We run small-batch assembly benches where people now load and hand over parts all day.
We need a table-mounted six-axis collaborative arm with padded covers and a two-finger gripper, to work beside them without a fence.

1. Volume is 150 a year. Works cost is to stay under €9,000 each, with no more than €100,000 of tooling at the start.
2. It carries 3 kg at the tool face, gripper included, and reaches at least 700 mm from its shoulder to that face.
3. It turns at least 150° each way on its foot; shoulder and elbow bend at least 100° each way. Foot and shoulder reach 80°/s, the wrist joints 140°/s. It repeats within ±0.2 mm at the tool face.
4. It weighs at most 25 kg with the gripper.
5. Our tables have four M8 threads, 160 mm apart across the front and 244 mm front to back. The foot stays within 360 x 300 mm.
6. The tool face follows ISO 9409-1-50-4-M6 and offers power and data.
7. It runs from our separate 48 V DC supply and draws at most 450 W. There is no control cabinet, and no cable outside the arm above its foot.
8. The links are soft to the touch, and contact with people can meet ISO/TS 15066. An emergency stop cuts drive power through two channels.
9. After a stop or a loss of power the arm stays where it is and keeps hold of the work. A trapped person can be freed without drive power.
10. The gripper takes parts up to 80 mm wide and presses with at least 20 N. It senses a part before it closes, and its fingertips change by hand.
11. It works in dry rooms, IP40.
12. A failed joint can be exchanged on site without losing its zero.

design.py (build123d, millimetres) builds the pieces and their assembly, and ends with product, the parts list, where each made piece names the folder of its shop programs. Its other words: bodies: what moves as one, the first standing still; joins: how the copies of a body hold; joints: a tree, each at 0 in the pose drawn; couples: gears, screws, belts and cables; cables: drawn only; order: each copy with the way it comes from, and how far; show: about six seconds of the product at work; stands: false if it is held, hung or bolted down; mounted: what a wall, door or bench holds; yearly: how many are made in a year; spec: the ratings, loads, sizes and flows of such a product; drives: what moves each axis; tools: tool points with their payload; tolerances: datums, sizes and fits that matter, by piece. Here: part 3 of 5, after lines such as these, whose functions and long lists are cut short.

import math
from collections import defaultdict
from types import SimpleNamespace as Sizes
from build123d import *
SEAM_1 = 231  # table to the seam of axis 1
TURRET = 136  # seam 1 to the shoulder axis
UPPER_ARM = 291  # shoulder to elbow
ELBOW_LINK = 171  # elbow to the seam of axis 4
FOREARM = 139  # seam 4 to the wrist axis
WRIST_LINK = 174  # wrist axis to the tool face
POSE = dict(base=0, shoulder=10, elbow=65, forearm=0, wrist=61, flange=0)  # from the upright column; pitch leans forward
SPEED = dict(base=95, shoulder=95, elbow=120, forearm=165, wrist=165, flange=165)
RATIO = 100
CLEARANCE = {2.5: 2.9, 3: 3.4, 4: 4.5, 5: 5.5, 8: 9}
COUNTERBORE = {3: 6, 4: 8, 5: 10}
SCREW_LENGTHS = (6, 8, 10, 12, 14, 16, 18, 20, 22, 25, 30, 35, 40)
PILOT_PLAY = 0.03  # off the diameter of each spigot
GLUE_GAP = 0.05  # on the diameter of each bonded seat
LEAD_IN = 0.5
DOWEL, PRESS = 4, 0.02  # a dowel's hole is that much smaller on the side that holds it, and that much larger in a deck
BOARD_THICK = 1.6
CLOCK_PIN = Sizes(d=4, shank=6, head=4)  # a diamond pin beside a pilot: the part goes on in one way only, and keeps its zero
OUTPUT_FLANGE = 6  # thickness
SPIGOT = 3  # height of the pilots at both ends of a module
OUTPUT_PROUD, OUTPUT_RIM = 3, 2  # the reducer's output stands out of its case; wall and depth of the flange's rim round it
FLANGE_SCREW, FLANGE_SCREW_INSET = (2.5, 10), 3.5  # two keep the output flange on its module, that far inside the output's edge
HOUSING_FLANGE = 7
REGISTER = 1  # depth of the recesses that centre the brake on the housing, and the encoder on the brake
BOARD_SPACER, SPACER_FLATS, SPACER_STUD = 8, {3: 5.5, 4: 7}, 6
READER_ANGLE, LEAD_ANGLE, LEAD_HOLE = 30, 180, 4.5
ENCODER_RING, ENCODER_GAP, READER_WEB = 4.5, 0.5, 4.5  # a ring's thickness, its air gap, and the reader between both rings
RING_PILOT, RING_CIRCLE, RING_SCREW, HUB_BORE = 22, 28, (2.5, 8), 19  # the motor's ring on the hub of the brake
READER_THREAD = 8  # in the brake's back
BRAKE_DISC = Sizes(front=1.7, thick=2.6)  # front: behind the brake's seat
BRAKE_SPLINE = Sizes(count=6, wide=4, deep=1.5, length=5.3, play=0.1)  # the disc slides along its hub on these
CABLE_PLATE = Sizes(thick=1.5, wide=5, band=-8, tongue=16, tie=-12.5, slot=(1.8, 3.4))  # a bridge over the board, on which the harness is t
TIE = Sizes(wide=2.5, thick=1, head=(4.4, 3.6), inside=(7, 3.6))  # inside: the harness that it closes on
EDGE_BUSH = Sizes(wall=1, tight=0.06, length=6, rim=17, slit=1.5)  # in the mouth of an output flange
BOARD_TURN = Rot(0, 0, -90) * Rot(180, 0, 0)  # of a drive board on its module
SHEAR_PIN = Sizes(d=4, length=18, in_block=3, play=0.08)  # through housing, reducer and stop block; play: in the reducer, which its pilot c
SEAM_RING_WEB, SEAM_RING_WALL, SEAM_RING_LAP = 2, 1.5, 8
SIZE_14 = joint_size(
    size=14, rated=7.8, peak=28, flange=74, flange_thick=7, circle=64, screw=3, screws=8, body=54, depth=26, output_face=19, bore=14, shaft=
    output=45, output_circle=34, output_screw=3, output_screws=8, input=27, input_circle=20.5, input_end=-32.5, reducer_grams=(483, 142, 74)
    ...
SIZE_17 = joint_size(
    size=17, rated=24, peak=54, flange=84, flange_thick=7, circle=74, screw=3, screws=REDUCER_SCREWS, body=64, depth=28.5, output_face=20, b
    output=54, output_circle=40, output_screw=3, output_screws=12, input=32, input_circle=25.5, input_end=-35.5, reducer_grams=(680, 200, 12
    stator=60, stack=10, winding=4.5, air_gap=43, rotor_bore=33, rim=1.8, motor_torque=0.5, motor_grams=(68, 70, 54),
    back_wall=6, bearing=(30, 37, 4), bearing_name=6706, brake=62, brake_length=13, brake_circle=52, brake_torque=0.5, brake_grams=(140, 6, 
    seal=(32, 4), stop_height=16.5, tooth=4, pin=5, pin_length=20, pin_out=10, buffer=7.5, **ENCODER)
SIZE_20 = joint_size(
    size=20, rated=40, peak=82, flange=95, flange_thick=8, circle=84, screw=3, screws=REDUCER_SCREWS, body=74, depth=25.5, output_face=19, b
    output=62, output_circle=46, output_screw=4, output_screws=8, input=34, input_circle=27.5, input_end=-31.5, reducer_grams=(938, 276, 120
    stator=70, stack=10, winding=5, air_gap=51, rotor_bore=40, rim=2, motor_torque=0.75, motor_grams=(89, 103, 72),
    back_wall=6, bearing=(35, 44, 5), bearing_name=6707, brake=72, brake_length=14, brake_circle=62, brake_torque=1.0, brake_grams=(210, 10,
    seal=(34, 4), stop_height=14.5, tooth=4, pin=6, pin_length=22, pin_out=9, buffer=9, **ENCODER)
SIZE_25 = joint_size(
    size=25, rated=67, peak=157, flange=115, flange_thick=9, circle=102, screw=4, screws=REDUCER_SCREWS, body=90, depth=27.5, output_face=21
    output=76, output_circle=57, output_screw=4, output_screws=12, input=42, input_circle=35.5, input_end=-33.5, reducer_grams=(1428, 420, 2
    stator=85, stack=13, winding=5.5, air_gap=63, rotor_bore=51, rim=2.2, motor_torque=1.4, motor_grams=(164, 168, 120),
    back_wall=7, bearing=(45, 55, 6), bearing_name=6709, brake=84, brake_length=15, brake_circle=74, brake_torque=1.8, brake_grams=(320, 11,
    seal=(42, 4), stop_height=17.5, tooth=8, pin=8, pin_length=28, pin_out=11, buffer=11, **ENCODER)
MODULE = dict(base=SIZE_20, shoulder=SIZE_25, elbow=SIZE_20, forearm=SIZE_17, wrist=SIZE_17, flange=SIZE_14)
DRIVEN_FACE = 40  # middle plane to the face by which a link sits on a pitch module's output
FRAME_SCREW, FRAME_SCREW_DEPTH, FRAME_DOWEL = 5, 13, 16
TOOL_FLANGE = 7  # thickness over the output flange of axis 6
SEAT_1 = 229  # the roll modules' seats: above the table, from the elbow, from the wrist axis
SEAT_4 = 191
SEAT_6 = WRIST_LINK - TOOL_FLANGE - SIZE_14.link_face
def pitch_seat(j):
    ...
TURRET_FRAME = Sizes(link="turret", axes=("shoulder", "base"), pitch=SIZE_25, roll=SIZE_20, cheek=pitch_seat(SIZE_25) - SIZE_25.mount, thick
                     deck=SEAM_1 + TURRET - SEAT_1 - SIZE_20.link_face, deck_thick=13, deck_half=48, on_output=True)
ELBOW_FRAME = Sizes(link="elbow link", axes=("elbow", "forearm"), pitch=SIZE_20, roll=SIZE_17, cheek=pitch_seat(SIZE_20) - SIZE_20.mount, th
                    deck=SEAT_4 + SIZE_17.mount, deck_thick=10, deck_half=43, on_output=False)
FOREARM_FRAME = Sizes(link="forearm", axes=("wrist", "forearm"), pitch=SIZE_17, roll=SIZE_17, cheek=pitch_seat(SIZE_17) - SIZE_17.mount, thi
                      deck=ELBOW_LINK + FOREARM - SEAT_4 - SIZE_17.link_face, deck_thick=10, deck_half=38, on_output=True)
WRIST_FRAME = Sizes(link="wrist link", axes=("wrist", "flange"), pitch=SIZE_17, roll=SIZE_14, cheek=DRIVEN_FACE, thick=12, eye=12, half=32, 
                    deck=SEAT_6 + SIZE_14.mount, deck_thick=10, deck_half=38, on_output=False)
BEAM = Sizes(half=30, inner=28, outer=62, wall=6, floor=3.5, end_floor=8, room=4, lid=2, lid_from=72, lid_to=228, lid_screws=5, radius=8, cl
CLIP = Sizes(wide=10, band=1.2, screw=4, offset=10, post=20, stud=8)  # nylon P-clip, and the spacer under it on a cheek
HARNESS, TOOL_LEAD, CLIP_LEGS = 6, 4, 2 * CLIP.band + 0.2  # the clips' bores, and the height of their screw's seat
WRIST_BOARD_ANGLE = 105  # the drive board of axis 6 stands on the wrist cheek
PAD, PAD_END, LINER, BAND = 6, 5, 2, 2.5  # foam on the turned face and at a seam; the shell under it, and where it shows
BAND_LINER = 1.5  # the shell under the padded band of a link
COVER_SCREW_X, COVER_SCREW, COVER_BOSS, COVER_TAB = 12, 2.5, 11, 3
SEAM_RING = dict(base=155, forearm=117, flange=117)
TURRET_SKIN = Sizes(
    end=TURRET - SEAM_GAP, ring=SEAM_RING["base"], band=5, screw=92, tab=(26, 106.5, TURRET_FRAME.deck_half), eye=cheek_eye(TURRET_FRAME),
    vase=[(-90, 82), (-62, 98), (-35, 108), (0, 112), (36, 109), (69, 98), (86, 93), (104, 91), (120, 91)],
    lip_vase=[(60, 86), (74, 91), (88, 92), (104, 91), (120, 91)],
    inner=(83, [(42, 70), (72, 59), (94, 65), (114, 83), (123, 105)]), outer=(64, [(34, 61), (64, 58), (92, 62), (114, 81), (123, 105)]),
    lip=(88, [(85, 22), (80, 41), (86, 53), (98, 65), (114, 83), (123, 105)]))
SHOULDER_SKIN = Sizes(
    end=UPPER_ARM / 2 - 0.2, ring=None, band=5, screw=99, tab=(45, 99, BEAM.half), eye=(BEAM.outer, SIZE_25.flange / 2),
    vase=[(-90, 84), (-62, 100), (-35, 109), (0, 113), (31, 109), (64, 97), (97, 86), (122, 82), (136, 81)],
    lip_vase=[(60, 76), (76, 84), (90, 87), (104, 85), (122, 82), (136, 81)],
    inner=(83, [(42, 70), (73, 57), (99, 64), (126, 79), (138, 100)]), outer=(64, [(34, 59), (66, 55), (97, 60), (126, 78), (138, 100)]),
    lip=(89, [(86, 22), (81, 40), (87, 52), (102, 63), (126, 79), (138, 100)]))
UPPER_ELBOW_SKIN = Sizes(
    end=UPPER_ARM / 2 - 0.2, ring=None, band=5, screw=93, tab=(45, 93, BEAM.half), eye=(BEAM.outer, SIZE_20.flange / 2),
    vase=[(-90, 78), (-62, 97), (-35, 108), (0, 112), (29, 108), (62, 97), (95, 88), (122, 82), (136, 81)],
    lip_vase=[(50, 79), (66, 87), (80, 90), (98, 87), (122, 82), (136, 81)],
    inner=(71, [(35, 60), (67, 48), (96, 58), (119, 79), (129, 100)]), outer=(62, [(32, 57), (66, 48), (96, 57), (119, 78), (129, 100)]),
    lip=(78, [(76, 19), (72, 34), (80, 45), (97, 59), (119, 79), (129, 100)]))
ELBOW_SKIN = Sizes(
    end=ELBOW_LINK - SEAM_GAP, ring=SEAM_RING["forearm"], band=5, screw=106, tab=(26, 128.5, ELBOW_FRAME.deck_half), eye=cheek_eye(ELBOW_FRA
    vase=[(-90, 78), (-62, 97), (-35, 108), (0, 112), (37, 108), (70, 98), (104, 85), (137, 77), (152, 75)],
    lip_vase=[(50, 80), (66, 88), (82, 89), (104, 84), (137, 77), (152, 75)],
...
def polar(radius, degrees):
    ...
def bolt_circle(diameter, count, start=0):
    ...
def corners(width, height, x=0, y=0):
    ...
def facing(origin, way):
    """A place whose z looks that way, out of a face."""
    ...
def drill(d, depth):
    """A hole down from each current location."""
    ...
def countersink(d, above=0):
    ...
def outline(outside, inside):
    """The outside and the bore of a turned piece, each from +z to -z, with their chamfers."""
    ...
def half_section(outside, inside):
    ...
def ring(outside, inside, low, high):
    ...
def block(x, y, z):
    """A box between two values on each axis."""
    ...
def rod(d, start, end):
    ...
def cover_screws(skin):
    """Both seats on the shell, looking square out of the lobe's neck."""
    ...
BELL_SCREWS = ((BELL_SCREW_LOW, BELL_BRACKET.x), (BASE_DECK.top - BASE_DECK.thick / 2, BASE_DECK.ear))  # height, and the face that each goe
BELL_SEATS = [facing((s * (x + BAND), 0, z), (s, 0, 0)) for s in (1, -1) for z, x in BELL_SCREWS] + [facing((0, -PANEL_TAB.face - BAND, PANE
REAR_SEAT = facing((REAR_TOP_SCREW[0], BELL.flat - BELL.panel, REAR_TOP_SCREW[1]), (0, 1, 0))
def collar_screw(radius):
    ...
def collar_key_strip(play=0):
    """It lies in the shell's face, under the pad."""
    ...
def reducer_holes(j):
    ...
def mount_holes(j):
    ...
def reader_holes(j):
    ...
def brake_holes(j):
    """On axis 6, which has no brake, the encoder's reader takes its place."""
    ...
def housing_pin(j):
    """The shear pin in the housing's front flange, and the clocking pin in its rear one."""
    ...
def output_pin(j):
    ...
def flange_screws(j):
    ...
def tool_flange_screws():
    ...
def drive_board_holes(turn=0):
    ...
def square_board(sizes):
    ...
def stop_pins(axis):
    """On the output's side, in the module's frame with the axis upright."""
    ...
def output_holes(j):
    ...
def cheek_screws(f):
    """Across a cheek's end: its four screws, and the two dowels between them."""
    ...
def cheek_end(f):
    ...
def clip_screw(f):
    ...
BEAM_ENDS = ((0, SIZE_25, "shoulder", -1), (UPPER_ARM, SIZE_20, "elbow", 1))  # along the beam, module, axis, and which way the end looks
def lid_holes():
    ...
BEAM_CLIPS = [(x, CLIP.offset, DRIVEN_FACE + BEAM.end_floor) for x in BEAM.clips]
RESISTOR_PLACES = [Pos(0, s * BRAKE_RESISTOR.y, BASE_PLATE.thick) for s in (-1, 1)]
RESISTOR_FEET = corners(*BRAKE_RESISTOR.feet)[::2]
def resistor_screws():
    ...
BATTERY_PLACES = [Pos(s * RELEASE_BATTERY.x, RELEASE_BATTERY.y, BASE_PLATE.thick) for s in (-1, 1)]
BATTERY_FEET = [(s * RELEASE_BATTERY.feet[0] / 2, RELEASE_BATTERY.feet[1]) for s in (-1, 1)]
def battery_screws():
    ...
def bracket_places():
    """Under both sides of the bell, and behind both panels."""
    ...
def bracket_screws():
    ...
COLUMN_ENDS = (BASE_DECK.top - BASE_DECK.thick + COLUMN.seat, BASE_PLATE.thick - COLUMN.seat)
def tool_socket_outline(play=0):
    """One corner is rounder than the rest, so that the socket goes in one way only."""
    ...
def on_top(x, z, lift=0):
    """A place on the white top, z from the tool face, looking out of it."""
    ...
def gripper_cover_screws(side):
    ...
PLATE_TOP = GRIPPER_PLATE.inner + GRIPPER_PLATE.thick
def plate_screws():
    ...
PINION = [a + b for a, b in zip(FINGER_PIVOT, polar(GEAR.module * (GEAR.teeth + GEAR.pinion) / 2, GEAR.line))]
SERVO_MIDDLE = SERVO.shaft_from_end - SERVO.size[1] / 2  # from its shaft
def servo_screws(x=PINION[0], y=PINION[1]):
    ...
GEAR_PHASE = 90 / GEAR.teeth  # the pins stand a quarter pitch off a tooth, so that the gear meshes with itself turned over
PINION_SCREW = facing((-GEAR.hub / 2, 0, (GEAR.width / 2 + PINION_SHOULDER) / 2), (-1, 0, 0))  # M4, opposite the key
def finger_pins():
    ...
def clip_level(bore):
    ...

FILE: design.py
def cable_clip(bore):
    """Drawn shut. The cable runs along y above the origin, and the screw stands on +x."""
    t, end = CLIP.band, CLIP.offset + CLIP.wide / 2
    loop, bend, upper = bore / 2 + t / 2, 1 + t / 2, CLIP_LEGS - t / 2  # to the middle of the band
    fall = math.degrees(math.asin((clip_level(bore) - upper - bend) / (loop + bend)))
    knee, _ = polar(loop + bend, fall)
    with BuildPart() as clip:
        with BuildLine(Plane.XZ) as path:
            Line((end, t / 2), (0, t / 2))
            CenterArc((0, clip_level(bore)), loop, -90, -270 - fall)
            CenterArc((knee, upper + bend), bend, 180 - fall, 90 + fall)
            Line((knee, upper), (end, upper))
        with BuildSketch(Plane((end, 0, t / 2), x_dir=(0, 1, 0), z_dir=(-1, 0, 0))):
            Rectangle(CLIP.wide, t)
        sweep(path=path.line)
        with Locations((CLIP.offset, 0)):
            Hole(CLIP.screw / 2 + 0.2)
        fillet(clip.edges().filter_by(Axis.Z).group_by(Axis.X)[-1], 0.4 * CLIP.wide)
    return clip.part


def cable_tie():
    """Drawn tight round the harness and the cable plate, whose underside is z = 0. Its head lies beside the harness."""
    (wide, high), t, top = TIE.inside, TIE.thick, CABLE_PLATE.thick
    with BuildPart() as tie:
        with BuildSketch(Plane.XZ):
            with Locations((0, (top + high) / 2)):
                RectangleRounded(wide + 2 * t, top + high + 2 * t, t + 0.05)
                Rectangle(wide, top + high, mode=Mode.SUBTRACT)
        extrude(amount=TIE.wide / 2, both=True)
        add(block((-wide / 2 - TIE.head[0], -wide / 2), (-TIE.head[0] / 2, TIE.head[0] / 2), (top, top + TIE.head[1])))
    return tie.part


def o_ring(bore, cord):
    with BuildPart() as part:
        Torus((bore + cord) / 2, cord / 2)
    return part.part


def reducer_housing(j):
    """The reducers are ordered with a hole for the shear pin in the flange, and two threads for the output flange's own screws."""
    top, clear, (seal, wide) = j.output_face - OUTPUT_PROUD, j.shaft / 2 + 0.45, j.seal
    with BuildPart() as case:
        outside = [(j.body / 2, top, 0.8), (j.body / 2, j.flange_thick), (j.flange / 2, j.flange_thick), (j.flange / 2, 0), ((j.body - PILOT_PLAY) / 2, 0), ((j.body - PILOT_PLAY) / 2, -j.depth, 0.8)]
        inside = [(j.output / 2 + 0.45, top), (j.output / 2 + 0.45, 2), (clear, 2), (clear, wide - j.depth), (seal / 2, wide - j.depth), (seal / 2, -j.depth)]
        revolve(half_section(*outline(outside, inside)), Axis.Z)
        with Locations([(*p, j.flange_thick) for p in reducer_holes(j)]):
            drill(j.screw + 0.5, j.flange_thick)
        with Locations((*housing_pin(j), j.flange_thick)):
            drill(SHEAR_PIN.d + SHEAR_PIN.play, j.flange_thick)
    return case.part


def reducer_output(j):
    """The inner ring of its crossed roller bearing."""
    rim, clear, (seal, wide) = (j.output - PILOT_PLAY) / 2, j.shaft / 2 + 0.45, j.seal
    with BuildPart() as disc:
        inside = [(seal / 2, j.output_face), (seal / 2, j.output_face - wide), (clear, j.output_face - wide), (clear, 2.3)]
        revolve(half_section(*outline([(rim, j.output_face, 0.3), (rim, 2.3)], inside)), Axis.Z)
        with Locations([(*p, j.output_face) for p in output_holes(j)]):
            drill(j.output_screw, 2 * j.output_screw)
        if j.brake:
            with Locations([(*p, j.output_face) for p in flange_screws(j)]):
                drill(FLANGE_SCREW[0], 2 * FLANGE_SCREW[0])
    return disc.part


def shaft_seal(j):
    """One at each end of the reducer's input shaft. Its lip looks toward +z."""
    (outside, wide), r = j.seal, j.shaft / 2
    with BuildPart() as seal:
        revolve(half_section([(outside / 2, wide), (outside / 2, 0)], [(outside / 2 - 1, wide), (outside / 2 - 1, 1), (r + 1.2, 1), (r + 0.8, wide - 1), (r, wide - 1), (r, wide - 1.4), (r + 0.4, 0)]), Axis.Z)
    return seal.part


def reducer_input(j):
    with BuildPart() as shaft:
        outside = [(j.shaft / 2, j.output_face + 1, LEAD_IN), (j.shaft / 2, -j.depth - 0.4), ((j.input - 0.02) / 2, -j.depth - 0.4), ((j.input - 0.02) / 2, j.input_end)]
        revolve(half_section(*outline(outside, [(j.bore / 2, j.output_face + 1), (j.bore / 2, j.input_end)])), Axis.Z)
        with Locations([(*p, j.input_end + 5) for p in bolt_circle(j.input_circle, 6)]):
            drill(3, 5)
    return shaft.part


def stator(j):
    with BuildPart() as stack:
        add(ring(j.stator, j.air_gap, 0, j.stack))
        with Locations((0, 0, j.stack / 2)):
            with PolarLocations(j.air_gap / 2, 18):
                Box(2.4, 1.2, j.stack, mode=Mode.SUBTRACT)  # slot mouths between the teeth
    return stack.part


def windings(j):
    outer, inner = j.stator / 2 - j.rim, j.air_gap / 2 + 1.3
    with BuildPart() as coils:
        for z in (-j.winding, j.stack):
            add(ring(2 * outer, 2 * inner, z, z + j.winding))
        ends = coils.edges().filter_by(GeomType.CIRCLE).group_by(Axis.Z)
        chamfer(ends[0] + ends[-1], 0.3 * j.winding)
        with Locations((0, 0, -j.winding), (0, 0, j.stack + j.winding)):
            with PolarLocations((outer + inner) / 2, 18):
                Box(outer - inner + 2, 0.5 + j.stator / 150, 1.5 * j.winding, mode=Mode.SUBTRACT)  # between the coils
    return coils.part


def rotor(j):
    outer = j.air_gap / 2 - 0.6
    with BuildPart() as magnets:
        add(ring(2 * outer, j.rotor_bore, -2, j.stack + 2))
        with Locations((0, 0, j.stack / 2)):
            with PolarLocations(outer, 20):
                Box(1.1 * (outer - j.rotor_bore / 2), 0.5, j.stack + 4, mode=Mode.SUBTRACT)  # between the magnets
    return magnets.part


def bearing_ring(sizes, outer):
    bore, outside, width = sizes
    return ring(outside, bore + 0.34 * (outside - bore), 0, width) if outer else ring(bore + 0.32 * (outside - bore), bore, 0, width)


def brake_hub(j):
    return j.input_circle + COUNTERBORE[3] + 2


def brake_body(j):
    """Coil, springs and armature, with a slot for the friction disc."""
    bore, disc = brake_hub(j) / 2 + 0.5, j.lead_radius - LEAD_HOLE / 2 - 1
    with BuildPart() as body:
        pilot, step, rim = (j.register - PILOT_PLAY) / 2, j.back - REGISTER - 0.3, j.brake_back - REGISTER
        revolve(half_section([(pilot, j.back), (pilot, step), (j.brake / 2, step), (j.brake / 2, rim)],
                             [(bore, j.back), (bore, j.back - 1.5), (disc, j.back - 1.5), (disc, j.back - 4.5), (bore, j.back - 4.5), (bore, j.brake_back), (j.reader / 2, j.brake_back), (j.reader / 2, rim)]), Axis.Z)
        with Locations([facing((*p, rim), (0, 0, -1)) for p in brake_holes(j)]):
            CounterBoreHole(CLEARANCE[3] / 2, COUNTERBORE[3] / 2, j.brake_length + REGISTER - 9, j.brake_length + REGISTER)
        with Locations([(*p, j.brake_back + READER_THREAD) for p in reader_holes(j)]):
            drill(3, READER_THREAD)
        with Locations((*polar(j.lead_radius, LEAD_ANGLE), j.back)):
            drill(LEAD_HOLE, j.brake_length + REGISTER)
    return body.part


def ring_screws():
    return bolt_circle(RING_CIRCLE, 3, 60)


def brake_disc(j):
    """It floats on its hub: the springs clamp both its faces, and it runs free between them when the armature is lifted."""
    s, hub = BRAKE_SPLINE, brake_hub(j) / 2
    with BuildPart() as part:
        with BuildSketch(Plane.XY.offset(j.back - BRAKE_DISC.front)):
            Circle(j.lead_radius - LEAD_HOLE / 2 - 1.5)
            Circle(hub + s.play / 2, mode=Mode.SUBTRACT)
            with PolarLocations(hub, s.count, 180 / s.count):
                Rectangle(2 * (s.deep - s.play), s.wide - s.play)
        extrude(amount=-BRAKE_DISC.thick)
    return part.part


def splined_hub(j):
    """The brake's hub sits on the end of the rotor shaft, and has a pilot and three threads for the motor's encoder ring."""
    s, hub, pilot, end = BRAKE_SPLINE, brake_hub(j) / 2, (RING_PILOT - PILOT_PLAY) / 2, j.brake_back - 2
    with BuildPart() as part:
        revolve(half_section([(hub, j.back), (hub, j.brake_back - ENCODER_GAP), (pilot, j.brake_back - ENCODER_GAP), (pilot, end)], [(HUB_BORE / 2, j.back), (HUB_BORE / 2, end)]), Axis.Z)
        with Locations((0, 0, j.back)):
            with PolarLocations(hub, s.count, 180 / s.count):
                Box(2 * s.deep, s.wide, s.length, align=DOWN, mode=Mode.SUBTRACT)
        with Locations([facing((*p, j.rotor_screw_seat), (0, 0, -1)) for p in bolt_circle(j.input_circle, 3)]):
            drill(CLEARANCE[3], j.brake_length)
            Cylinder(COUNTERBORE[3] / 2, j.brake_length, align=UP, mode=Mode.SUBTRACT)
        with Locations([facing((*p, j.brake_back - ENCODER_GAP), (0, 0, -1)) for p in ring_screws()]):
            drill(RING_SCREW[0], 2 * RING_SCREW[0])
    return part.part


def motor_encoder_ring(j):
    """Its track is the underside, z = 0. It is screwed to the brake's hub; on axis 6 it sits over the rotor's end, and the rotor's screws hold it."""
    with BuildPart() as part:
        if j.brake:
            add(ring(j.motor_ring, RING_PILOT, 0, ENCODER_RING - ENCODER_GAP))
            with Locations([facing((*p, 0), (0, 0, -1)) for p in ring_screws()]):
                drill(CLEARANCE[RING_SCREW[0]], ENCODER_RING)
                countersink(RING_SCREW[0])
        else:
            add([ring(j.motor_ring, j.bore, 0, ENCODER_RING), ring(j.motor_ring, j.rotor_bore, ENCODER_RING, ENCODER_RING + REGISTER)])
            with Locations([facing((*p, 0), (0, 0, -1)) for p in bolt_circle(j.input_circle, 3)]):
                CounterBoreHole(CLEARANCE[3] / 2, COUNTERBORE[3] / 2, j.rotor_screw_seat - j.back - ENCODER_GAP, ENCODER_RING)
    return part.part


def output_encoder_ring(j):
    """Its collar stands on the inner ring of the tube's bearing, z = 0, and sets its air gap. A set screw holds it on the tube."""
    with BuildPart() as part:
        add([ring(j.journal + 1.5, j.journal + 0.02, -ENCODER_GAP, 0), ring(j.output_ring, j.journal + 0.02, -ENCODER_GAP - ENCODER_RING, -ENCODER_GAP)])
        with Locations(facing((j.output_ring / 2, 0, -ENCODER_GAP - ENCODER_RING / 2), (1, 0, 0))):
            drill(3, j.output_ring / 2)
    return part.part


def board_spacers():
    """Where a drive board's holes lie in its module."""
    return [tuple((BOARD_TURN * Pos(p)).position)[:2] for p in drive_board_holes()]


def encoder_reader(j):
    """It reads the motor's ring through its front and the output's through its back, z = 0, and carries the bearing of the cable tube."""
    (_, outside, wide), rim = j.tube_bearing, (j.reader - PILOT_PLAY) / 2
    with BuildPart() as reader:
        inside = [(j.motor_ring / 2 + ENCODER_GAP, j.reader_thick), (j.motor_ring / 2 + ENCODER_GAP, READER_WEB)] * bool(j.brake)
        inside += [(outside / 2 - 1, READER_WEB), (outside / 2 - 1, wide), ((outside + PILOT_PLAY) / 2, wide), ((outside + PILOT_PLAY) / 2, 0, 0.3)]
        revolve(half_section(*outline([(rim, j.reader_thick, 0.3), (rim, 0)], inside)), Axis.Z)
        with Locations((0, 0, j.reader_thick)):
            with Locations(reader_holes(j)):
                drill(CLEARANCE[3], j.reader_thick)
            with Locations(polar(j.reader / 2, LEAD_ANGLE)):
                Box(14, 17, j.reader_thick, align=DOWN, mode=Mode.SUBTRACT)  # the motor's and the brake's leads pass here
        if j.brake:
            with Locations([facing((*p, 0), (0, 0, -1)) for p in board_spacers()]):
                drill(3, SPACER_STUD + 1)
    return reader.part

def edge_bush(bore):
    """It is slit, and goes in round the harness."""
    with BuildPart() as part:
        Cylinder((bore + EDGE_BUSH.tight) / 2, EDGE_BUSH.length, align=DOWN)
        Cylinder(EDGE_BUSH.rim / 2, EDGE_BUSH.wall, align=(Align.CENTER, Align.CENTER, Align.MIN))
        Hole(bore / 2 - EDGE_BUSH.wall)
        fillet(part.edges().group_by(Axis.Z)[-1].sort_by(SortBy.RADIUS)[0], 0.8)
        add(block((-bore, 0), (-EDGE_BUSH.slit / 2, EDGE_BUSH.slit / 2), (-EDGE_BUSH.length, EDGE_BUSH.wall)), mode=Mode.SUBTRACT)
    return part.part


def brake_resistor():
    """Wound wire in a ribbed case, with a foot at two corners and a tag at each end."""
    r = BRAKE_RESISTOR
    long, wide, high = r.size
    with BuildPart() as part:
        Box(*r.size, align=UP)
        with Locations([(0, y, high) for y in (-4.5, -1.5, 1.5, 4.5)]):
            Box(long, 1.4, 1.5, align=DOWN, mode=Mode.SUBTRACT)
        with Locations(RESISTOR_FEET):
            Box(long - r.feet[0], r.feet[1] - wide + 1, r.foot, align=UP)
            Hole(1.6)
        add(rod(2, (-r.length / 2, 0, high / 2), (r.length / 2, 0, high / 2)))
    return part.part


def release_battery():
    """Ten cells in a case, with two feet along one side."""
    b = RELEASE_BATTERY
    with BuildPart() as part:
        Box(*b.size, align=UP)
        with Locations(BATTERY_FEET):
            Box(9, 2 * (b.feet[1] - b.size[1] / 2) + 1, b.foot, align=UP)
            Hole(1.6)
    return part.part


def collar_keys():
    """A membrane strip with a snap dome for each key."""
    k, radius = COLLAR_KEYS, COLLAR.outside / 2 - PAD
    with BuildPart() as strip:
        add(collar_key_strip())
        with Locations([facing((*polar(radius - 0.6, angle), k.z), (*polar(1, angle), 0)) for angle in k.angles]):
            add(ring(k.d + 1, k.d, 0, 1), mode=Mode.SUBTRACT)
    return strip.part


def stop_buffer(j):
    return ring(j.buffer, j.pin + GLUE_GAP, 0, j.pin_out)


def push_button():
    tabs = [(x, 0, -BUTTON_LENGTH) for x in (-5.5, 0, 5.5)]
    with BuildPart() as body:
        Cylinder(BUTTON_HEAD / 2, 2.2, align=UP)
        chamfer(body.edges().sort_by(Axis.Z)[-1], 0.8)
        Cylinder(BUTTON_HOLE / 2, 16, align=DOWN)
        Cylinder(BUTTON_HOLE / 2 - 1, BUTTON_LENGTH, align=DOWN)
        with Locations(tabs):
            Box(0.5, 2.8, BUTTON_TABS, align=DOWN)
        with Locations([facing((x + 0.5, y, z + 2 - BUTTON_TABS), (1, 0, 0)) for x, y, z in tabs]):
            drill(1.2, 1)
        with Locations((0, 0, 2.2)):
            drill(17.2, 5.6)
    return body.part


def push_button_cap():
    with BuildPart() as cap:
        with Locations((0, 0, -0.3)):
            Cylinder(17 / 2, 2.8, align=UP)
        fillet(cap.edges().sort_by(Axis.Z)[-1], 0.25)
        add(ring(BUTTON_LENS + 2, BUTTON_LENS, 1.9, 3), mode=Mode.SUBTRACT)
        fillet(cap.edges().group_by(Axis.Z)[-1].sort_by(SortBy.RADIUS)[0], 0.5)
    return cap.part


def rear_socket(name):
    """Its head stands on the panel's face."""
    barrel = REAR_SOCKETS[name][2] / 2
    with BuildPart() as part:
        revolve(half_section([(barrel + 1, 2.5), (barrel + 2, 1.5), (barrel + 2, 0), (barrel, 0), (barrel, -SOCKET_LENGTH)], [(barrel - 2, 2.5), (barrel - 2, -6), (0, -6), (0, -SOCKET_LENGTH)]), Axis.Z)
        with Locations([(*p, -6) for p in bolt_circle(barrel - 1, 4, 45)]):
            Cylinder(0.6, 6, align=UP)
    return part.part


def panel_nut(barrel):
    with BuildPart() as nut:
        with BuildSketch():
            RegularPolygon(barrel / 2 + 1.5, 6, major_radius=False)
            Circle(barrel / 2, mode=Mode.SUBTRACT)
        extrude(amount=-3)
    return nut.part


def computer():
    with BuildPart() as unit:
        add(square_board(COMPUTER))
        with Locations((6, 0, BOARD_THICK)):
            Box(44, 60, 5, align=UP)
            with GridLocations(8, 0, 6, 1):
                Box(2, 60, 20, align=UP)  # heat sink
        with Locations((0, COMPUTER.size[1] / 2 - 9, BOARD_THICK)):
            Box(44, 18, 13, align=UP)  # network and USB sockets
        with Locations((*COMPUTER.plug[:2], BOARD_THICK)):
            Box(12, 6, COMPUTER.plug[2], align=UP)  # supply and bus
    return unit.part


def contacts(z):
    with Locations((0, 0, z)):
        with GridLocations(5, 5, 3, 2):
            drill(3, 0.3)


def tool_socket():
    """Flat contacts on a plate. The tool lead is potted in the stub under it, which takes its twist."""
    with BuildPart() as part:
        extrude(tool_socket_outline(TOOL_SOCKET.play), TOOL_SOCKET.thick)
        Cylinder(SIZE_14.tube_bore / 2 - 0.3, TOOL_SOCKET.potting, align=DOWN)
        contacts(TOOL_SOCKET.thick)
    return part.part


def tool_plug():
    """Spring contacts in a round body. One screw through one of its two ears holds and clocks it."""
    g = GRIPPER_BASE
    with BuildPart() as part:
        Cylinder((g.plug - GLUE_GAP) / 2, length := g.thick + TOOL_FLANGE - TOOL_SOCKET.thick, align=UP)
        contacts(length)
        with BuildSketch():
            SlotCenterToCenter(2 * g.plug_screw, 9)
            with Locations((g.plug_screw, 0)):
                Circle(CLEARANCE[3] / 2, mode=Mode.SUBTRACT)
        extrude(amount=-2)
    return part.part


def servo_case():
    """Its mounting face is z = 0, the shaft runs along +z, the case lies toward -y."""
    with BuildPart() as case:
        with Locations((0, SERVO_MIDDLE, 0)):
            Box(*SERVO.size, align=DOWN)
        fillet(case.edges().filter_by(Axis.Z), 3)
        with Locations(facing((0, SERVO.shaft_from_end - SERVO.size[1], SERVO_BRAKE.level), (0, -1, 0))):
            Cylinder(SERVO_BRAKE.d / 2, SERVO_BRAKE.length, align=UP)
        drill(GEAR.shaft + 0.1, 8)
        with Locations(servo_screws(0, 0)):
            drill(3, 7)
    return case.part


KEY_SEAT = Plane((GEAR.shaft / 2 - PINION_KEY.in_shaft, 0, PLATE_TOP - PINION_KEY.long / 2), x_dir=(0, 0, 1), z_dir=(1, 0, 0))  # on the servo's shaft


def servo_shaft():
    with BuildPart() as shaft:
        with Locations((0, 0, -7.8)):
            Cylinder((GEAR.shaft - 0.02) / 2, 7.8 + PLATE_TOP + 2, align=UP)
        with BuildSketch(KEY_SEAT):
            SlotOverall(PINION_KEY.long, PINION_KEY.wide)
        extrude(amount=PINION_KEY.wide, mode=Mode.SUBTRACT)
    return shaft.part


def parallel_key():
    with BuildPart() as key:
        with BuildSketch():
            SlotOverall(PINION_KEY.long, PINION_KEY.wide)
        extrude(amount=PINION_KEY.wide)
        chamfer(key.edges().filter_by(Plane.XY), 0.2)
    return key.part


def flanged_bush(shaft):
    flange, outside, bore = shaft / 2 + BUSH.flange, shaft / 2 + BUSH.wall, (shaft + BUSH.play) / 2
    with BuildPart() as bush:
        revolve(half_section([(flange, BUSH.thick), (flange, 0), (outside, 0), (outside, -GRIPPER_PLATE.thick)], [(bore, BUSH.thick), (bore, -GRIPPER_PLATE.thick)]), Axis.Z)
    return bush.part


def plain_block(sizes):
    with BuildPart() as part:
        Box(*sizes[:3])
    return part.part


def signal_plug():
    with BuildPart() as plug:
        Cylinder(TIP_PIN.plug / 2, 7, align=UP)
        Cylinder(1, 4, align=DOWN)
    return plug.part


def magnet():
    with BuildPart() as disc:
        Cylinder(MAGNET[0] / 2, MAGNET[1], align=UP)
        chamfer(disc.edges().filter_by(GeomType.CIRCLE), 0.15)
    return disc.part


BASE_AT = Pos(0, 0, BASE_PLATE.bolt_length - BASE_PLATE.thick - BASE_PLATE.washer)  # the table's top; its four bolts reach down to z = 0
TURRET_AT = BASE_AT * Pos(0, 0, SEAM_1 + TURRET) * Rot(0, 0, POSE["base"])  # on the shoulder axis
UPPER_ARM_AT = TURRET_AT * Rot(POSE["shoulder"], 0, 0)
UPPER_ARM_END = UPPER_ARM_AT * Pos(0, 0, UPPER_ARM)
ELBOW_AT = UPPER_ARM_END * Rot(POSE["elbow"], 0, 0)
FOREARM_AT = ELBOW_AT * Pos(0, 0, ELBOW_LINK + FOREARM) * Rot(0, 0, POSE["forearm"])  # on the wrist axis
WRIST_AT = FOREARM_AT * Rot(POSE["wrist"], 0, 0)
TOOL_AT = WRIST_AT * Pos(0, 0, WRIST_LINK) * Rot(0, 0, POSE["flange"])
OVER, ROUND = Rot(180, 0, 0), Rot(0, 0, 180)

# The ends of the links, with x into the lobe and z along the link
LINK_END = {"turret": TURRET_AT * OVER, "shoulder": UPPER_ARM_AT * ROUND, "upper elbow": UPPER_ARM_END * Rot(0, 180, 0),
            "elbow link": ELBOW_AT, "forearm": FOREARM_AT * OVER, "wrist link": WRIST_AT * ROUND}
X, Y, Z = Vector(1, 0, 0), Vector(0, 1, 0), Vector(0, 0, 1)


def flat_across(end, x):
    """A plate's place beside the middle plane, with the link along its x."""
    return LINK_END[end] * Plane((x, 0, 0), x_dir=Z, z_dir=X).location


def pitch_axis(j, carrier, driven):
    return LINK_END[carrier] * Pos(pitch_seat(j), 0, 0) * Rot(0, -90, 0), LINK_END[driven] * Pos(-pitch_seat(j), 0, 0) * Rot(0, 90, 0)


def axis(parent, child, fixed, places, at, way):
    """fixed: the link that carries the module's housing. places: the module's, as the housing and as the output have it."""
    return Sizes(parent=parent, child=child, fixed=fixed, output=child if fixed == parent else parent, housing_at=places[0], output_at=places[1], at=at, way=way)


AXES = dict(
    base=axis("base", "turret", "base", (BASE_AT * Pos(0, 0, SEAT_1), TURRET_AT * Pos(0, 0, SEAT_1 - SEAM_1 - TURRET)), TURRET_AT * Pos(0, 0, -TURRET), Z),
    shoulder=axis("turret", "upper arm", "turret", pitch_axis(SIZE_25, "turret", "shoulder"), TURRET_AT, X),
    elbow=axis("upper arm", "elbow link", "elbow link", pitch_axis(SIZE_20, "elbow link", "upper elbow"), ELBOW_AT, X),
    forearm=axis("elbow link", "forearm", "elbow link", (ELBOW_AT * Pos(0, 0, SEAT_4), FOREARM_AT * Pos(0, 0, SEAT_4 - ELBOW_LINK - FOREARM)), ELBOW_AT * Pos(0, 0, ELBOW_LINK), Z),
    wrist=axis("forearm", "wrist link", "forearm", pitch_axis(SIZE_17, "forearm", "wrist link"), WRIST_AT, X),
    flange=axis("wrist link", "hand", "wrist link", (WRIST_AT * Pos(0, 0, SEAT_6), TOOL_AT * Pos(0, 0, SEAT_6 - WRIST_LINK)), TOOL_AT, Z))

# ================================================================ putting it together
PLACES, BODIES, JOINS, ORDER, COUPLES, DRIVES, STANDARD = defaultdict(list), defaultdict(list), [], [], [], [], {}
SCREW_NAMES = {"ISO4762": "Cap screw", "ISO7380": "Button screw", "ISO10642": "Countersunk screw", "TAPPING": "Tapping screw", "ISO4026": "Set screw"}


def point(frame, p=(0, 0, 0)):
    return [round(v, 3) for v in (frame * Pos(Vector(p))).position]


def direction(frame, way):
    return [round(v, 5) for v in (frame * Pos(Vector(way).normalized())).position - frame.position]


def join(how, others, *copies):
    JOINS.extend([copy, others, how] for copy in copies)


def screw_length(most):
    return max(length for length in SCREW_LENGTHS if length <= most + 0.001)


class Bench:
    """What is put together in one go, in the coordinates of one frame. A named bench is built aside, and then fitted as a whole."""

    def __init__(self, frame, body, name=None, steps=None):
        self.frame, self.body, self.name, self.steps = frame, body, name, [] if steps is None else steps

    def seen_from(self, frame, body=None):
        return Bench(frame, body or self.body, self.name, self.steps)

    def copy(self, piece, at=Pos(), body=None):
        PLACES[piece].append(self.frame * (at if isinstance(at, Location) else Pos(*at)))
        BODIES[body or self.body].append(name := f"{piece}-{len(PLACES[piece])}")
        return name

    def step(self, copies, way, travel):
        self.steps.append({"put": copies, "from": direction(self.frame, way), "travel": travel} if self.steps else {"put": copies})
        return copies

    def put(self, piece, at=Pos(), way=Z, travel=40, body=None):
        return self.step([self.copy(piece, at, body)], way, travel)[0]

    def put_each(self, piece, places, way=Z, travel=20):
        return self.step([self.copy(piece, at) for at in places], way, travel)

    def fit(self, bench, way=Z, travel=100):
        self.steps.append({"group": bench.name, "steps": bench.steps})
        if len(self.steps) == 1:
            self.steps.append({"put": ["@" + bench.name]})
        else:
            self.step(["@" + bench.name], way, travel)

    def swing_in(self, bench, turn, path):
        self.steps += [{"group": bench.name, "steps": bench.steps}, {"put": ["@" + bench.name], "turn": turn, "path": path}]

    def screws(self, kind, d, length, seats, way=Z, sunk=2, locked=False):
        """Those that turn, or carry the arm, are locked."""
        STANDARD[name := f"{SCREW_NAMES[kind]} {'M' * (kind != 'TAPPING')}{d}x{length}" + " with thread lock" * locked] = (kind, d, length)
        return self.put_each(name, [facing(seat, way) for seat in seats], way, length + sunk)

    def dowels(self, d, length, feet, pressed_in, way=Z):
        STANDARD[name := f"Dowel pin {d}x{length}"] = ("ISO2338", d, length)
        join("press", pressed_in, *self.put_each(name, [facing(foot, way) for foot in feet], way, length + 2))

    def stops(self, j, feet, pressed_in, way=Z):
        """Hardened pins that stand out of a face, each in its buffer."""
        places = [facing(foot, way) for foot in feet]
        pins = self.put_each(f"Stop pin {j.pin}x{j.pin_length}", [at * Pos(0, 0, j.pin_out - j.pin_length) for at in places], way, j.pin_length)
        join("press", pressed_in, *pins)
        for pin, buffer in zip(pins, self.put_each(f"Stop buffer {j.pin}", places, way, j.pin_out + 2)):
            join("glue", pin, buffer)

    def clock_pin(self, foot, pressed_in, way=Z):
        """It stands out of a face, with its flats toward the pilot."""
        at = Plane(foot, x_dir=Z.cross(Vector(*foot[:2])), z_dir=way).location * Pos(0, 0, -CLOCK_PIN.shank)
        join("press", pressed_in, self.put("Clocking pin", at, way, 12))

    def spacers(self, feet, way=Z):
        self.put_each("Spacer", [facing(foot, way) for foot in feet], way, SPACER_STUD + 2)

    def clip(self, seat, bore=HARNESS):
        """It holds the harness on the output's side of a joint, so that the twist doesn't reach the plug."""
        self.put(f"Cable clip {bore}", Pos(seat) * Rot(0, 0, 90) * Pos(-CLIP.offset, 0), travel=20)
        self.screws("ISO7380", CLIP.screw, 8, [Vector(seat) + Z * CLIP_LEGS])

    def board(self, piece, at, holes, tall=2):
        """A board on its spacers, which stand on z = 0 of at. Its screws come down past its tall parts."""
        bench = self.seen_from(self.frame * at)
        bench.spacers(on(holes, 0))
        bench.put(piece, (0, 0, BOARD_SPACER), travel=10)
        bench.screws("ISO7380", 3, 6, on(holes, BOARD_SPACER + BOARD_THICK), sunk=tall)

    def drive_board(self, at):
        """With the cable plate, whose tie holds the harness where it leaves the joint's tube."""
        bench, (top, *sides), plate = self.seen_from(self.frame * at), drive_board_holes(), BOARD_THICK + BOARD_SPACER
        bench.spacers(on((top, *sides), -BOARD_SPACER))
        bench.put("Drive board", travel=10)
        bench.spacers(on(sides, BOARD_THICK))
        bridge = Bench(bench.frame, bench.body, f"cable plate {len(PLACES['Cable plate']) + 1}")
        holder = bridge.put("Cable plate", (0, 0, plate))
        bridge.steps.append({"put": [tie := bridge.copy("Cable tie", (0, CABLE_PLATE.tie, plate))], "in_place": "tied"})
        join("tie", holder, tie)
        bench.fit(bridge, travel=10)
        bench.screws("ISO7380", 3, 6, [(*top, BOARD_THICK), *on(sides, plate + CABLE_PLATE.thick)])


def on(points, z):
    return [(x, y, z) for x, y in points]


def joint_module(name):
    j, a, rotor_body = MODULE[name], AXES[name], f"{name} rotor"
    bench = Bench(a.housing_at, a.fixed, f"{name} module")
    turning, output = bench.seen_from(a.housing_at, rotor_body), bench.seen_from(a.output_at, a.output)
    small, holes = "" if j.brake else f" {j.size}", reducer_holes(j)
    seat = j.flange_thick + SEAM_RING_WEB * (name in SEAM_RING)

    case = bench.put(f"Housing {j.size}")
    join("press", case, bench.put("Shear pin", (*housing_pin(j), seat + SHEAR_PIN.in_block - SHEAR_PIN.length), travel=20))
    bench.clock_pin((*housing_pin(j), j.mount), case, -Z)
    stack, _ = bench.step([bench.copy(f"{part} {j.stator}", (0, 0, j.stack_back)) for part in ("Stator", "Windings")], Z, 70)
    join("glue", case, stack)
    rotor_set = Bench(a.housing_at, rotor_body, f"{name} rotor set")
    shaft = rotor_set.put(f"Rotor shaft {j.size}")
    join("glue", shaft, magnets := rotor_set.put(f"Rotor {j.stator}", (0, 0, j.stack_back), -Z))
    if j.bearing:
        rings = rotor_set.step([b.copy(f"Bearing {j.bearing_name} {side} ring", (0, 0, j.bearing_back)) for b, side in ((bench, "outer"), (turning, "inner"))], -Z, 12)
        join("glue", shaft, rings[1])
    bench.fit(rotor_set, travel=80)
    gear = [b.copy(f"Reducer {j.size} {part}") for b, part in ((bench, "housing"), (turning, "input"), (output, "output"))]
    seals = [b.copy(f"Reducer {j.size} shaft seal", facing((0, 0, z), way)) for b, z, way in ((bench, -j.depth, Z), (output, j.output_face, -Z))]
    bench.step(gear + seals, Z, 50)

    if name in SEAM_RING:
        bench.put(f"{name.capitalize()} seam ring", travel=60)
    bench.screws("ISO4762", j.screw, screw_length(seat + HOUSING_FLANGE + 1), on(holes[1:-1], seat), locked=True)
    bench.put(f"Stop block {j.size}", Pos(*housing_pin(j), seat) * Rot(0, 0, -90), travel=25)
    bench.screws("ISO4762", j.screw, screw_length(seat + j.stop_screw_seat + HOUSING_FLANGE + 1), on((holes[0], holes[-1]), seat + j.stop_screw_seat), sunk=12, locked=True)

    track = j.reader_back + READER_WEB + ENCODER_GAP
    if j.brake:
        bench.step([bench.copy(f"Brake {j.size} body"), turning.copy(f"Brake {j.size} disc"), turning.copy(f"Brake {j.size} hub")], -Z, 20)
        bench.screws("ISO4762", 3, 14, on(brake_holes(j), j.back - 9), -Z, locked=True)
    else:
        turning.put(f"Motor encoder ring{small}", (0, 0, track), -Z, 10)
    turning.screws("ISO4762", 3, j.rotor_screw, on(bolt_circle(j.input_circle, 3), j.rotor_screw_seat), -Z, locked=True)
    if j.brake:
        turning.put("Motor encoder ring", (0, 0, track), -Z, 10)
        turning.screws("ISO10642", *RING_SCREW, on(ring_screws(), track), -Z, locked=True)

    flange_set = Bench(a.output_at, a.output, f"{name} output")
    flange = flange_set.put(f"Output flange {j.size}")
    flange_set.clock_pin((*output_pin(j), j.link_face), flange)
    join("glue", flange, flange_set.put(f"Cable tube {j.size}", way=-Z, travel=10))
    if j.brake:
        join("press", flange, flange_set.put("Edge bush", (0, 0, j.link_face + SPIGOT), travel=10))
    else:
        flange_set.stops(j, on(stop_pins(name), j.output_face), flange, -Z)
    output.fit(flange_set, travel=130)
    if j.brake:
        output.screws("ISO10642", *FLANGE_SCREW, on(flange_screws(j), j.link_face), locked=True)
    else:
        output.screws("ISO4762", j.output_screw, 8, on(output_holes(j), j.link_face - 3.5), locked=True)

    reader = bench.put(f"Encoder reader{small}", (0, 0, j.reader_back), -Z, 20)
    bench.screws("ISO7380", 3, 16 if j.brake else 8, on(reader_holes(j), j.reader_back), -Z, locked=True)
    rings = bench.step([b.copy(f"Bearing {j.tube_bearing_name} {side} ring", (0, 0, j.reader_back)) for b, side in ((bench, "outer"), (output, "inner"))], -Z, 12)
    join("glue", reader, rings[0])
    output.put(f"Output encoder ring{small}", (0, 0, j.reader_back), -Z, 10)
    output.screws("ISO4026", 3, 6, [((j.journal - 0.01) / 2 + 6, 0, j.reader_back - ENCODER_GAP - ENCODER_RING / 2)], X, sunk=4, locked=True)
    if j.brake:
        bench.drive_board(Pos(0, 0, j.board_front) * BOARD_TURN)

    COUPLES.append({"follows": rotor_body, "drive": name, "ratio": -RATIO if a.fixed == a.parent else RATIO, "between": gear[1:], "unit": True})
    DRIVES.append({"joint": name, "by": [stack, magnets], "rated": j.rated, "peak": j.peak, "speed": SPEED[name], "brake": bool(j.brake)})
    return bench


def mount_module(bench, name, plate):
    """A module goes into its plate back first, and is screwed from behind."""
    j, bench = MODULE[name], bench.seen_from(AXES[name].housing_at, AXES[name].fixed)
    bench.fit(joint_module(name), travel=70)
    bench.screws("ISO4762" if j.brake else "ISO7380", j.mount_screw, screw_length(plate + HOUSING_FLANGE + 2 * bool(j.brake)), on(mount_holes(j), j.mount - plate), -Z, locked=True)


def screw_to_output(bench, name, plate):
    j, a = MODULE[name], AXES[name]
    length = screw_length(plate + OUTPUT_FLANGE + 2 * j.output_screw - 0.5)
    bench.seen_from(a.output_at, a.output).screws("ISO4762", j.output_screw, length, on(output_holes(j), j.link_face + plate), locked=True)


def link_frame(name, f):
    bench = Bench(flat_across(f.link, f.cheek), f.link, f"{f.link} frame")
    (screws, dowels), x, side = cheek_screws(f), f.cheek + f.thick / 2, bench.put(f"{name} cheek")
    if f.clip and f is not WRIST_FRAME:
        bench.put("Clip spacer", (*clip_screw(f), f.thick), travel=10)
    if f is WRIST_FRAME:
        bench.clip((*clip_screw(f), f.thick), TOOL_LEAD)
        bench.stops(f.pitch, [(-x, y, 0) for x, y in stop_pins("wrist")], side, -Z)
    bench = bench.seen_from(LINK_END[f.link] * Pos(0, 0, cheek_end(f)))
    bench.dowels(DOWEL, FRAME_DOWEL, [(x, y, -FRAME_DOWEL / 2) for y in dowels], side)
    plate, seat = bench.put(f"{name} deck", travel=15), f.deck_thick - FRAME_SCREW - 0.3
    bench.screws("ISO4762", FRAME_SCREW, screw_length(seat + FRAME_SCREW_DEPTH - 1.5), [(x, y, seat) for y in screws], locked=True)
    if f.on_output:
        bench.stops(f.roll, [(-f.roll.circle / 2, 0, f.deck_thick)], plate)
    return bench


def cheek_clip(bench, f):
    bench.seen_from(flat_across(f.link, f.cheek), f.link).clip((*clip_screw(f), f.thick + CLIP.post))


def padded(frame, body, name, way, label="", band=False):
    """The forearm has the wrist link's covers, but for the hole in its lip's pad."""
    bench = Bench(frame, body, f"{label} {name.lower()} cover".strip())
    bench.shell = bench.put(f"{name} shell")
    for cushion in [f"{name} band"] * band + ["Forearm lip pad" if (body, name) == ("forearm", "Wrist lip") else f"{name} pad"]:
        join("glue", bench.shell, bench.put(cushion, way=way, travel=250 if way == Z else 120))
    return bench


def panel_fitting(bench, name, at, way, thick, cap=False):
    bench.step([bench.copy(name, facing(at, way))] + [bench.copy(f"{name} cap", facing(at, way), name.lower()) for _ in range(cap)], way, 45)
    bench.put(f"{name} nut", facing(Vector(at) - way * thick, way), -way)


def build_base(main):
    (top, foot), deck_z = COLUMN_ENDS, BASE_DECK.top - BASE_DECK.thick
    bench, holes = Bench(BASE_AT, "base", "pedestal"), bolt_circle(COLUMN.circle, COLUMN.screws)
    bench.put("Base column")
    bench.put("Base deck", (0, 0, deck_z))
    bench.screws("ISO4762", FRAME_SCREW, 20, on(holes, BASE_DECK.top), locked=True)
    mount_module(bench, "base", BASE_DECK.thick)
    bench.put("Base plate", way=-Z)
    bench.screws("ISO10642", FRAME_SCREW, 16, on(holes, 0), -Z, locked=True)
    main.fit(bench)

    main.put_each("Bell bracket", bracket_places())
    main.screws("ISO7380", 3, 8, on(bracket_screws(), BASE_PLATE.thick + BELL_BRACKET.thick))
    main.put_each("Brake resistor", RESISTOR_PLACES)
    main.screws("ISO7380", 3, 8, on(resistor_screws(), BASE_PLATE.thick + BRAKE_RESISTOR.foot))
    main.put_each("Release battery", BATTERY_PLACES)
    main.screws("ISO7380", 3, 8, on(battery_screws(), BASE_PLATE.thick + RELEASE_BATTERY.foot))
    main.board("Power board", Pos(POWER_BOARD.x, 0, BASE_PLATE.thick), POWER_BOARD.holes, tall=60)
    main.board("Computer", Pos(COMPUTER.x, 0, BASE_PLATE.thick), corners(*COMPUTER.holes))
    bell = padded(BASE_AT, "base", "Bell", Z)
    join("press", bell.shell, bell.seen_from(BASE_AT * REAR_SEAT).put("Insert", (0, 0, 0), travel=8))
    main.fit(bell, travel=280)
    for side in (BASE_AT, BASE_AT * ROUND):
        for (z, x), length in zip(BELL_SCREWS, (6, 8)):
            main.seen_from(side).screws("ISO7380", 3, length, [(x + BAND, 0, z)], X)

    front = Bench(BASE_AT, "base", "front panel")
    front.put("Front panel")
    panel_fitting(front, "Start button", (0, -BELL.flat, BUTTON_HEIGHT), -Y, BELL.panel, cap=True)
    main.swing_in(front, {"at": point(BASE_AT, (0, -BELL.flat, ARCH[0][1])), "axis": [-1, 0, 0], "angle": 35}, [[0, 0, -12], [0, -60, 0]])
    rear, face = Bench(BASE_AT, "base", "rear panel"), BELL.flat - BELL.panel + REAR_PANEL
    rear.put("Connector panel", Plane((0, face - REAR_PANEL, 0), x_dir=-X, z_dir=Y).location)
    for name, (x, z, _) in REAR_SOCKETS.items():
        panel_fitting(rear, name, (x, face, z), Y, REAR_PANEL)
    panel_fitting(rear, "Release button", (RELEASE_BUTTON[0], face, RELEASE_BUTTON[1]), Y, REAR_PANEL, cap=True)
    main.fit(rear, Y, 45)
    main.screws("TAPPING", 2.9, 9.5, [BELL_SEATS[-1].position], -Y, sunk=20)
    main.seen_from(BASE_AT * REAR_SEAT).screws("ISO7380", COVER_SCREW, 6, [(0, 0, REAR_PANEL)], sunk=20)
    for s in (-1, 1):
        main.screws("ISO7380", 3, 6, [(x, s * face, z) for x, z in PANEL_SCREWS], s * Y)

    bolts = corners(*BASE_PLATE.bolts)
    main.put_each("Washer M8", on(bolts, BASE_PLATE.thick))
    return main.screws("ISO4762", BASE_PLATE.bolt, BASE_PLATE.bolt_length, on(bolts, BASE_PLATE.thick + BASE_PLATE.washer))


def build_arm(main):
    main.fit(link_frame("Turret", TURRET_FRAME), travel=40)
    screw_to_output(main, "base", TURRET_FRAME.deck_thick)
    mount_module(main, "shoulder", TURRET_FRAME.eye)
    cheek_clip(main, TURRET_FRAME)

    bench = Bench(flat_across("shoulder", 0), "upper arm", "upper arm")
    beam = bench.put("Upper arm beam")
    for x, j, name, way in BEAM_ENDS:
        bench.stops(j, [(x + way * a, b, DRIVEN_FACE) for a, b in stop_pins(name)], beam, -Z)
    for seat in BEAM_CLIPS:
        bench.clip(seat)
    main.seen_from(bench.frame).fit(bench, travel=40)
    screw_to_output(main, "shoulder", BEAM.end_floor)

    bench = link_frame("Elbow", ELBOW_FRAME)
    mount_module(bench, "forearm", ELBOW_FRAME.deck_thick)
    mount_module(bench, "elbow", ELBOW_FRAME.eye)
    main.seen_from(ELBOW_AT).fit(bench, X, 60)
    screw_to_output(main, "elbow", BEAM.end_floor)
    lid = main.seen_from(flat_across("shoulder", BEAM.outer), "upper arm")
    lid.put("Beam lid")
    lid.screws("ISO7380", 3, 8, on(lid_holes(), BEAM.lid))

    main.seen_from(ELBOW_AT).fit(link_frame("Forearm", FOREARM_FRAME), travel=40)
    screw_to_output(main, "forearm", FOREARM_FRAME.deck_thick)
    mount_module(main, "wrist", FOREARM_FRAME.eye)
    cheek_clip(main, FOREARM_FRAME)

    bench = link_frame("Wrist", WRIST_FRAME)
    mount_module(bench, "flange", WRIST_FRAME.deck_thick)
    main.seen_from(LINK_END["wrist link"]).fit(bench, X, 60)
    screw_to_output(main, "wrist", WRIST_FRAME.thick)
    main.seen_from(WRIST_CHEEK_FACE, "wrist link").drive_board(WRIST_BOARD)

    tool = main.seen_from(TOOL_AT, "hand")
    tool.put("Tool flange")
    tool.screws("ISO4762", 4, 8, on(tool_flange_screws(), -4.2), locked=True)
    join("glue", "Output flange 14-1", tool.put("Tool socket", (0, 0, -TOOL_FLANGE)))


WRIST_CHEEK_FACE = flat_across("wrist link", WRIST_FRAME.cheek + WRIST_FRAME.thick)
WRIST_BOARD = Pos(0, 0, BOARD_SPACER) * Rot(0, 0, WRIST_BOARD_ANGLE)

COVERS = (("turret", "turret", "Turret", TURRET_SKIN), ("shoulder", "upper arm", "Shoulder", SHOULDER_SKIN), ("upper elbow", "upper arm", "Upper elbow", UPPER_ELBOW_SKIN),
          ("elbow link", "elbow link", "Elbow", ELBOW_SKIN), ("forearm", "forearm", "Wrist", WRIST_SKIN), ("wrist link", "wrist link", "Wrist", WRIST_SKIN))


def build_covers(main):
    for end, body, name, skin in COVERS:
        bench, (x, z, y) = main.seen_from(LINK_END[end], body), skin.tab
        lip = padded(bench.frame, body, f"{name} lip", -X, end * (skin is WRIST_SKIN), band=True)
        # The inserts are set with heat
        join("press", lip.shell, *[lip.seen_from(bench.frame * at).put("Insert", (0, 0, -BAND_LINER), travel=8) for at in cover_screws(skin)])
        bench.fit(lip, -X, 140)
        for s in (-1, 1):
            bench.screws("ISO7380", 3, 8, [(x, s * (y + COVER_TAB), z)], s * Y)
    for end, body, name, skin in COVERS:
        bench = main.seen_from(LINK_END[end], body)
        bench.fit(padded(bench.frame, body, f"{name} lobe", X, end * (skin is WRIST_SKIN), band=True), X, 140)
        for at in cover_screws(skin):
            bench.seen_from(bench.frame * at).screws("ISO7380", COVER_SCREW, 6, [(0, 0, 0)], sunk=50)
    tool = main.seen_from(TOOL_AT, "hand")
    collar = Bench(TOOL_AT, "hand", "collar")
    shell = collar.put("Collar shell")
    join("glue", shell, collar.put("Collar keys", way=Vector(polar(1, COLLAR_KEYS.angles[1])), travel=20), collar.put("Collar pad"))
    tool.fit(collar, travel=50)
    tool.seen_from(TOOL_AT * collar_screw(TOOL.outside / 2 + 0.2 + BAND)).screws("ISO7380", 3, 8, [(0, 0, 0)])


PLATE_PLANE = Rot(90, 0, 0)  # x across the gripper, y from the tool face, z toward the motor
FINGER_AT = {side: TOOL_AT * turn * Pos(FINGER_PIVOT[0], 0, FINGER_PIVOT[1]) * Rot(0, FINGER_OPEN, 0) for side, turn in (("right", Pos()), ("left", ROUND))}
PINION_TURN = GEAR.line + 180 + 180 / GEAR.pinion + (GEAR.line + FINGER_OPEN + GEAR_PHASE) * GEAR.teeth / GEAR.pinion
PINION_AT = TOOL_AT * PLATE_PLANE * Pos(*PINION, 0) * Rot(0, 0, PINION_TURN % (360 / GEAR.pinion) + 180)
SERVO_AT = TOOL_AT * PLATE_PLANE * Pos(*PINION, PLATE_TOP) * Rot(0, 180, 0)
GRIPPER_BOARD_AT = TOOL_AT * PLATE_PLANE * Pos(0, GRIPPER_BOARD.z, -GRIPPER_PLATE.inner)
GRIPPER_COVER_AT = TOOL_AT * Rot(0, 180, 0)


def finger(side):
    bench = Bench(FINGER_AT[side], f"{side} finger", f"{side} finger")
    jaw = bench.put("Finger jaw")
    gear = bench.put("Finger gear", Rot(90, 0, 0) * Rot(0, 0, -GEAR_PHASE) if side == "right" else Rot(-90, 0, 0) * Rot(0, 0, -GEAR_PHASE), -Z, 50)
    join("press", gear, *bench.put_each("Spring pin", [facing((0, -SPRING_PIN / 2, s * GEAR.pin_radius), Y) for s in (-1, 1)], Y, SPRING_PIN + 4))
    bench.dowels(GEAR.shaft, 35, [(0, -35 / 2, 0)], gear, Y)
    join("glue", jaw, *bench.put_each("Pin socket", finger_pins()), bench.put("Signal socket", (TIP_PIN.x, 0, JAW_END)))
    join("glue", jaw, bench.put("Jaw chip", (JAW_OUTLINE[-3][0] + 1 + JAW_CHIP[0] / 2, 0, JAW_CHIP[3]), -X, 10))
    return bench


def finger_tip(side, sockets):
    bench = Bench(FINGER_AT[side], f"{side} finger", f"{side} tip")
    tip = bench.put("Finger tip")
    join("glue", tip, *bench.put_each("Locking pin", finger_pins(), -Z), bench.put("Signal plug", (TIP_PIN.x, 0, JAW_END), -Z, 10))
    join("glue", tip, bench.put("Tip sensor", (TIP_OUTLINE[3][0] + 1 + TIP_SENSOR[0] / 2, 0, TIP_SENSOR[3]), -X, 10))
    # The tip is plugged on: each O-ring snaps behind the step in its socket, and carries the tip's current
    for socket, seal in zip(sockets, bench.put_each("Pin O-ring", [(x, y, z + TIP_PIN.groove_z) for x, y, z in finger_pins()], -Z, 10)):
        join("snap", socket, seal)
    return bench


def build_gripper(main):
    pivots, inner = [(s * FINGER_PIVOT[0], FINGER_PIVOT[1]) for s in (-1, 1)], GRIPPER_PLATE.inner
    bench = Bench(TOOL_AT * PLATE_PLANE, "hand", "gripper")
    plate = bench.put("Gripper motor plate", (0, 0, inner))
    # The bushes are sold oversize, and drawn as they sit
    join("press", plate, *bench.put_each("Flanged bush", [facing(p, -Z) for p in on(pivots, inner)], -Z), bench.put("Pinion bush", facing((*PINION, inner), -Z), -Z))
    pinion = bench.seen_from(PINION_AT, "pinion")
    servo = bench.step([bench.seen_from(SERVO_AT).copy("Gripper servo"), pinion.copy("Gripper servo shaft", Pos(0, 0, PLATE_TOP) * OVER)], Z, 30)
    pinion.put("Parallel key", Pos(0, 0, PLATE_TOP) * OVER * KEY_SEAT.location, X, 1.5)
    pinion.put("Gripper pinion", way=-Z, travel=30)
    bench.screws("ISO7380", 3, 12, on(servo_screws(), inner), -Z, locked=True)  # after the pinion, which centres the servo
    pinion.screws("ISO4026", 4, 4, [(PINION_SCREW * Pos(0, 0, 4 - (GEAR.hub - GEAR.shaft) / 2)).position], -X, locked=True)
    for side in FINGER_AT:
        bench.fit(finger(side), -Z, 40)
    top = Bench(bench.frame, "hand", "gripper top")
    plate = top.put("Gripper top plate", (0, 0, -PLATE_TOP))
    join("press", plate, *top.put_each("Flanged bush", on(pivots, -inner)), top.put("Pinion bush", (*PINION, -inner)))
    top.dowels(GUARD.d, GUARD.length, [(0, GUARD.z, -PLATE_TOP)], plate)
    top.seen_from(GRIPPER_BOARD_AT).board("Gripper board", Pos(), corners(*GRIPPER_BOARD.holes))
    bench.fit(top, -Z, 30)
    bench = bench.seen_from(TOOL_AT)
    foot = Bench(TOOL_AT, "hand", "gripper foot")
    disc = foot.put("Gripper base")
    join("press", disc, foot.put("Diamond pin", Pos(0, TOOL.circle / 2, GRIPPER_BASE.thick) * OVER, -Z, 14))
    foot.put("Tool plug", Pos(0, 0, GRIPPER_BASE.thick) * OVER, Z, 15)
    foot.screws("ISO7380", 3, 6, [(GRIPPER_BASE.plug_screw, 0, GRIPPER_BASE.thick + 2)], locked=True)
    bench.fit(foot, -Z, 20)
    bench.screws("ISO10642", 3, 12, on(plate_screws(), 0), -Z, locked=True)

    tool = main.seen_from(TOOL_AT, "hand")
    tool.fit(bench, travel=30)
    tool.screws("ISO4762", FRAME_SCREW, 14, on(bolt_circle(TOOL.gripper_circle, 4, 45), GRIPPER_BASE.thick))
    cover, cap = tool.seen_from(GRIPPER_COVER_AT), Bench(GRIPPER_COVER_AT, "hand", "gripper cap")
    dome = cap.put("Gripper cap")
    for side, name in ((1, "Gripper left"), (-1, "Gripper right")):
        half, seat = padded(cover.frame, "hand", name, side * X), on_top(side * CAP_MAGNET[0], CAP_MAGNET[1])
        join("glue", half.shell, lower := half.seen_from(cover.frame * seat).put("Magnet", (0, 0, -MAGNET[1]), travel=10))
        join("glue", dome, upper := cap.seen_from(cover.frame * seat).put("Magnet", way=-Z, travel=10))
        join("magnet", lower, upper)
        cover.fit(half, side * X, 100)
        cover.screws("ISO7380", 3, 8, [(x, PLATE_TOP + BAND, -z) for x, z in gripper_cover_screws(side)], Y)
    cover.seen_from(cover.frame * on_top(0, 0)).fit(cap, travel=20)
    for k, side in enumerate(FINGER_AT):
        main.seen_from(FINGER_AT[side]).fit(finger_tip(side, [f"Pin socket-{2 * k + n}" for n in (1, 2)]), travel=25)

    ratio = GEAR.teeth / GEAR.pinion
    COUPLES.append({"follows": "pinion", "drive": "grip", "ratio": -ratio, "between": ["Gripper pinion-1", "Finger gear-1"]})
    COUPLES.append({"follows": "left finger", "drive": "grip", "ratio": -1, "between": ["Finger gear-2", "Finger gear-1"]})
    DRIVES.append({"joint": "grip", "by": servo, "rated": 0.9 * SERVO.torque * ratio, "peak": 1.35 * SERVO.torque * ratio, "speed": 6 * SERVO.rpm / ratio, "brake": True})


def build():
    main = Bench(BASE_AT, "base", steps=ORDER)
    bolts = build_base(main)
    build_arm(main)
    build_covers(main)
    build_gripper(main)
    return bolts


TABLE_BOLTS = build()


def copies(piece, shape):
    return [at * shape for at in PLACES[piece]]


# ================================================================ cables
def run(body, frame, points, radius=0):
    """The points of a cable along straight legs, with its corners bent to that radius."""
    points = [Vector(*p) for p in points]
    legs = [(b - a).normalized() for a, b in zip(points, points[1:])]
    marks = [(points[0], legs[0])]
    for corner, before, after in zip(points[1:], legs, legs[1:]):
        cut = radius * math.tan(math.radians(before.get_angle(after)) / 2)
        marks += [(corner - before * cut, before), (corner + after * cut, after)]
    marks.append((points[-1], legs[-1]))
    return [[body, point(frame, p), direction(frame, way)] for k, (p, way) in enumerate(marks) if not k or (p - marks[k - 1][0]).length > 1]


def backwards(through):
    return [[body, p, [-v for v in way]] for body, p, way in reversed(through)]


def cable(d, *runs, finish="black rubber"):
    return {"d": d, "finish": finish, "through": [mark for marks in runs for mark in marks]}
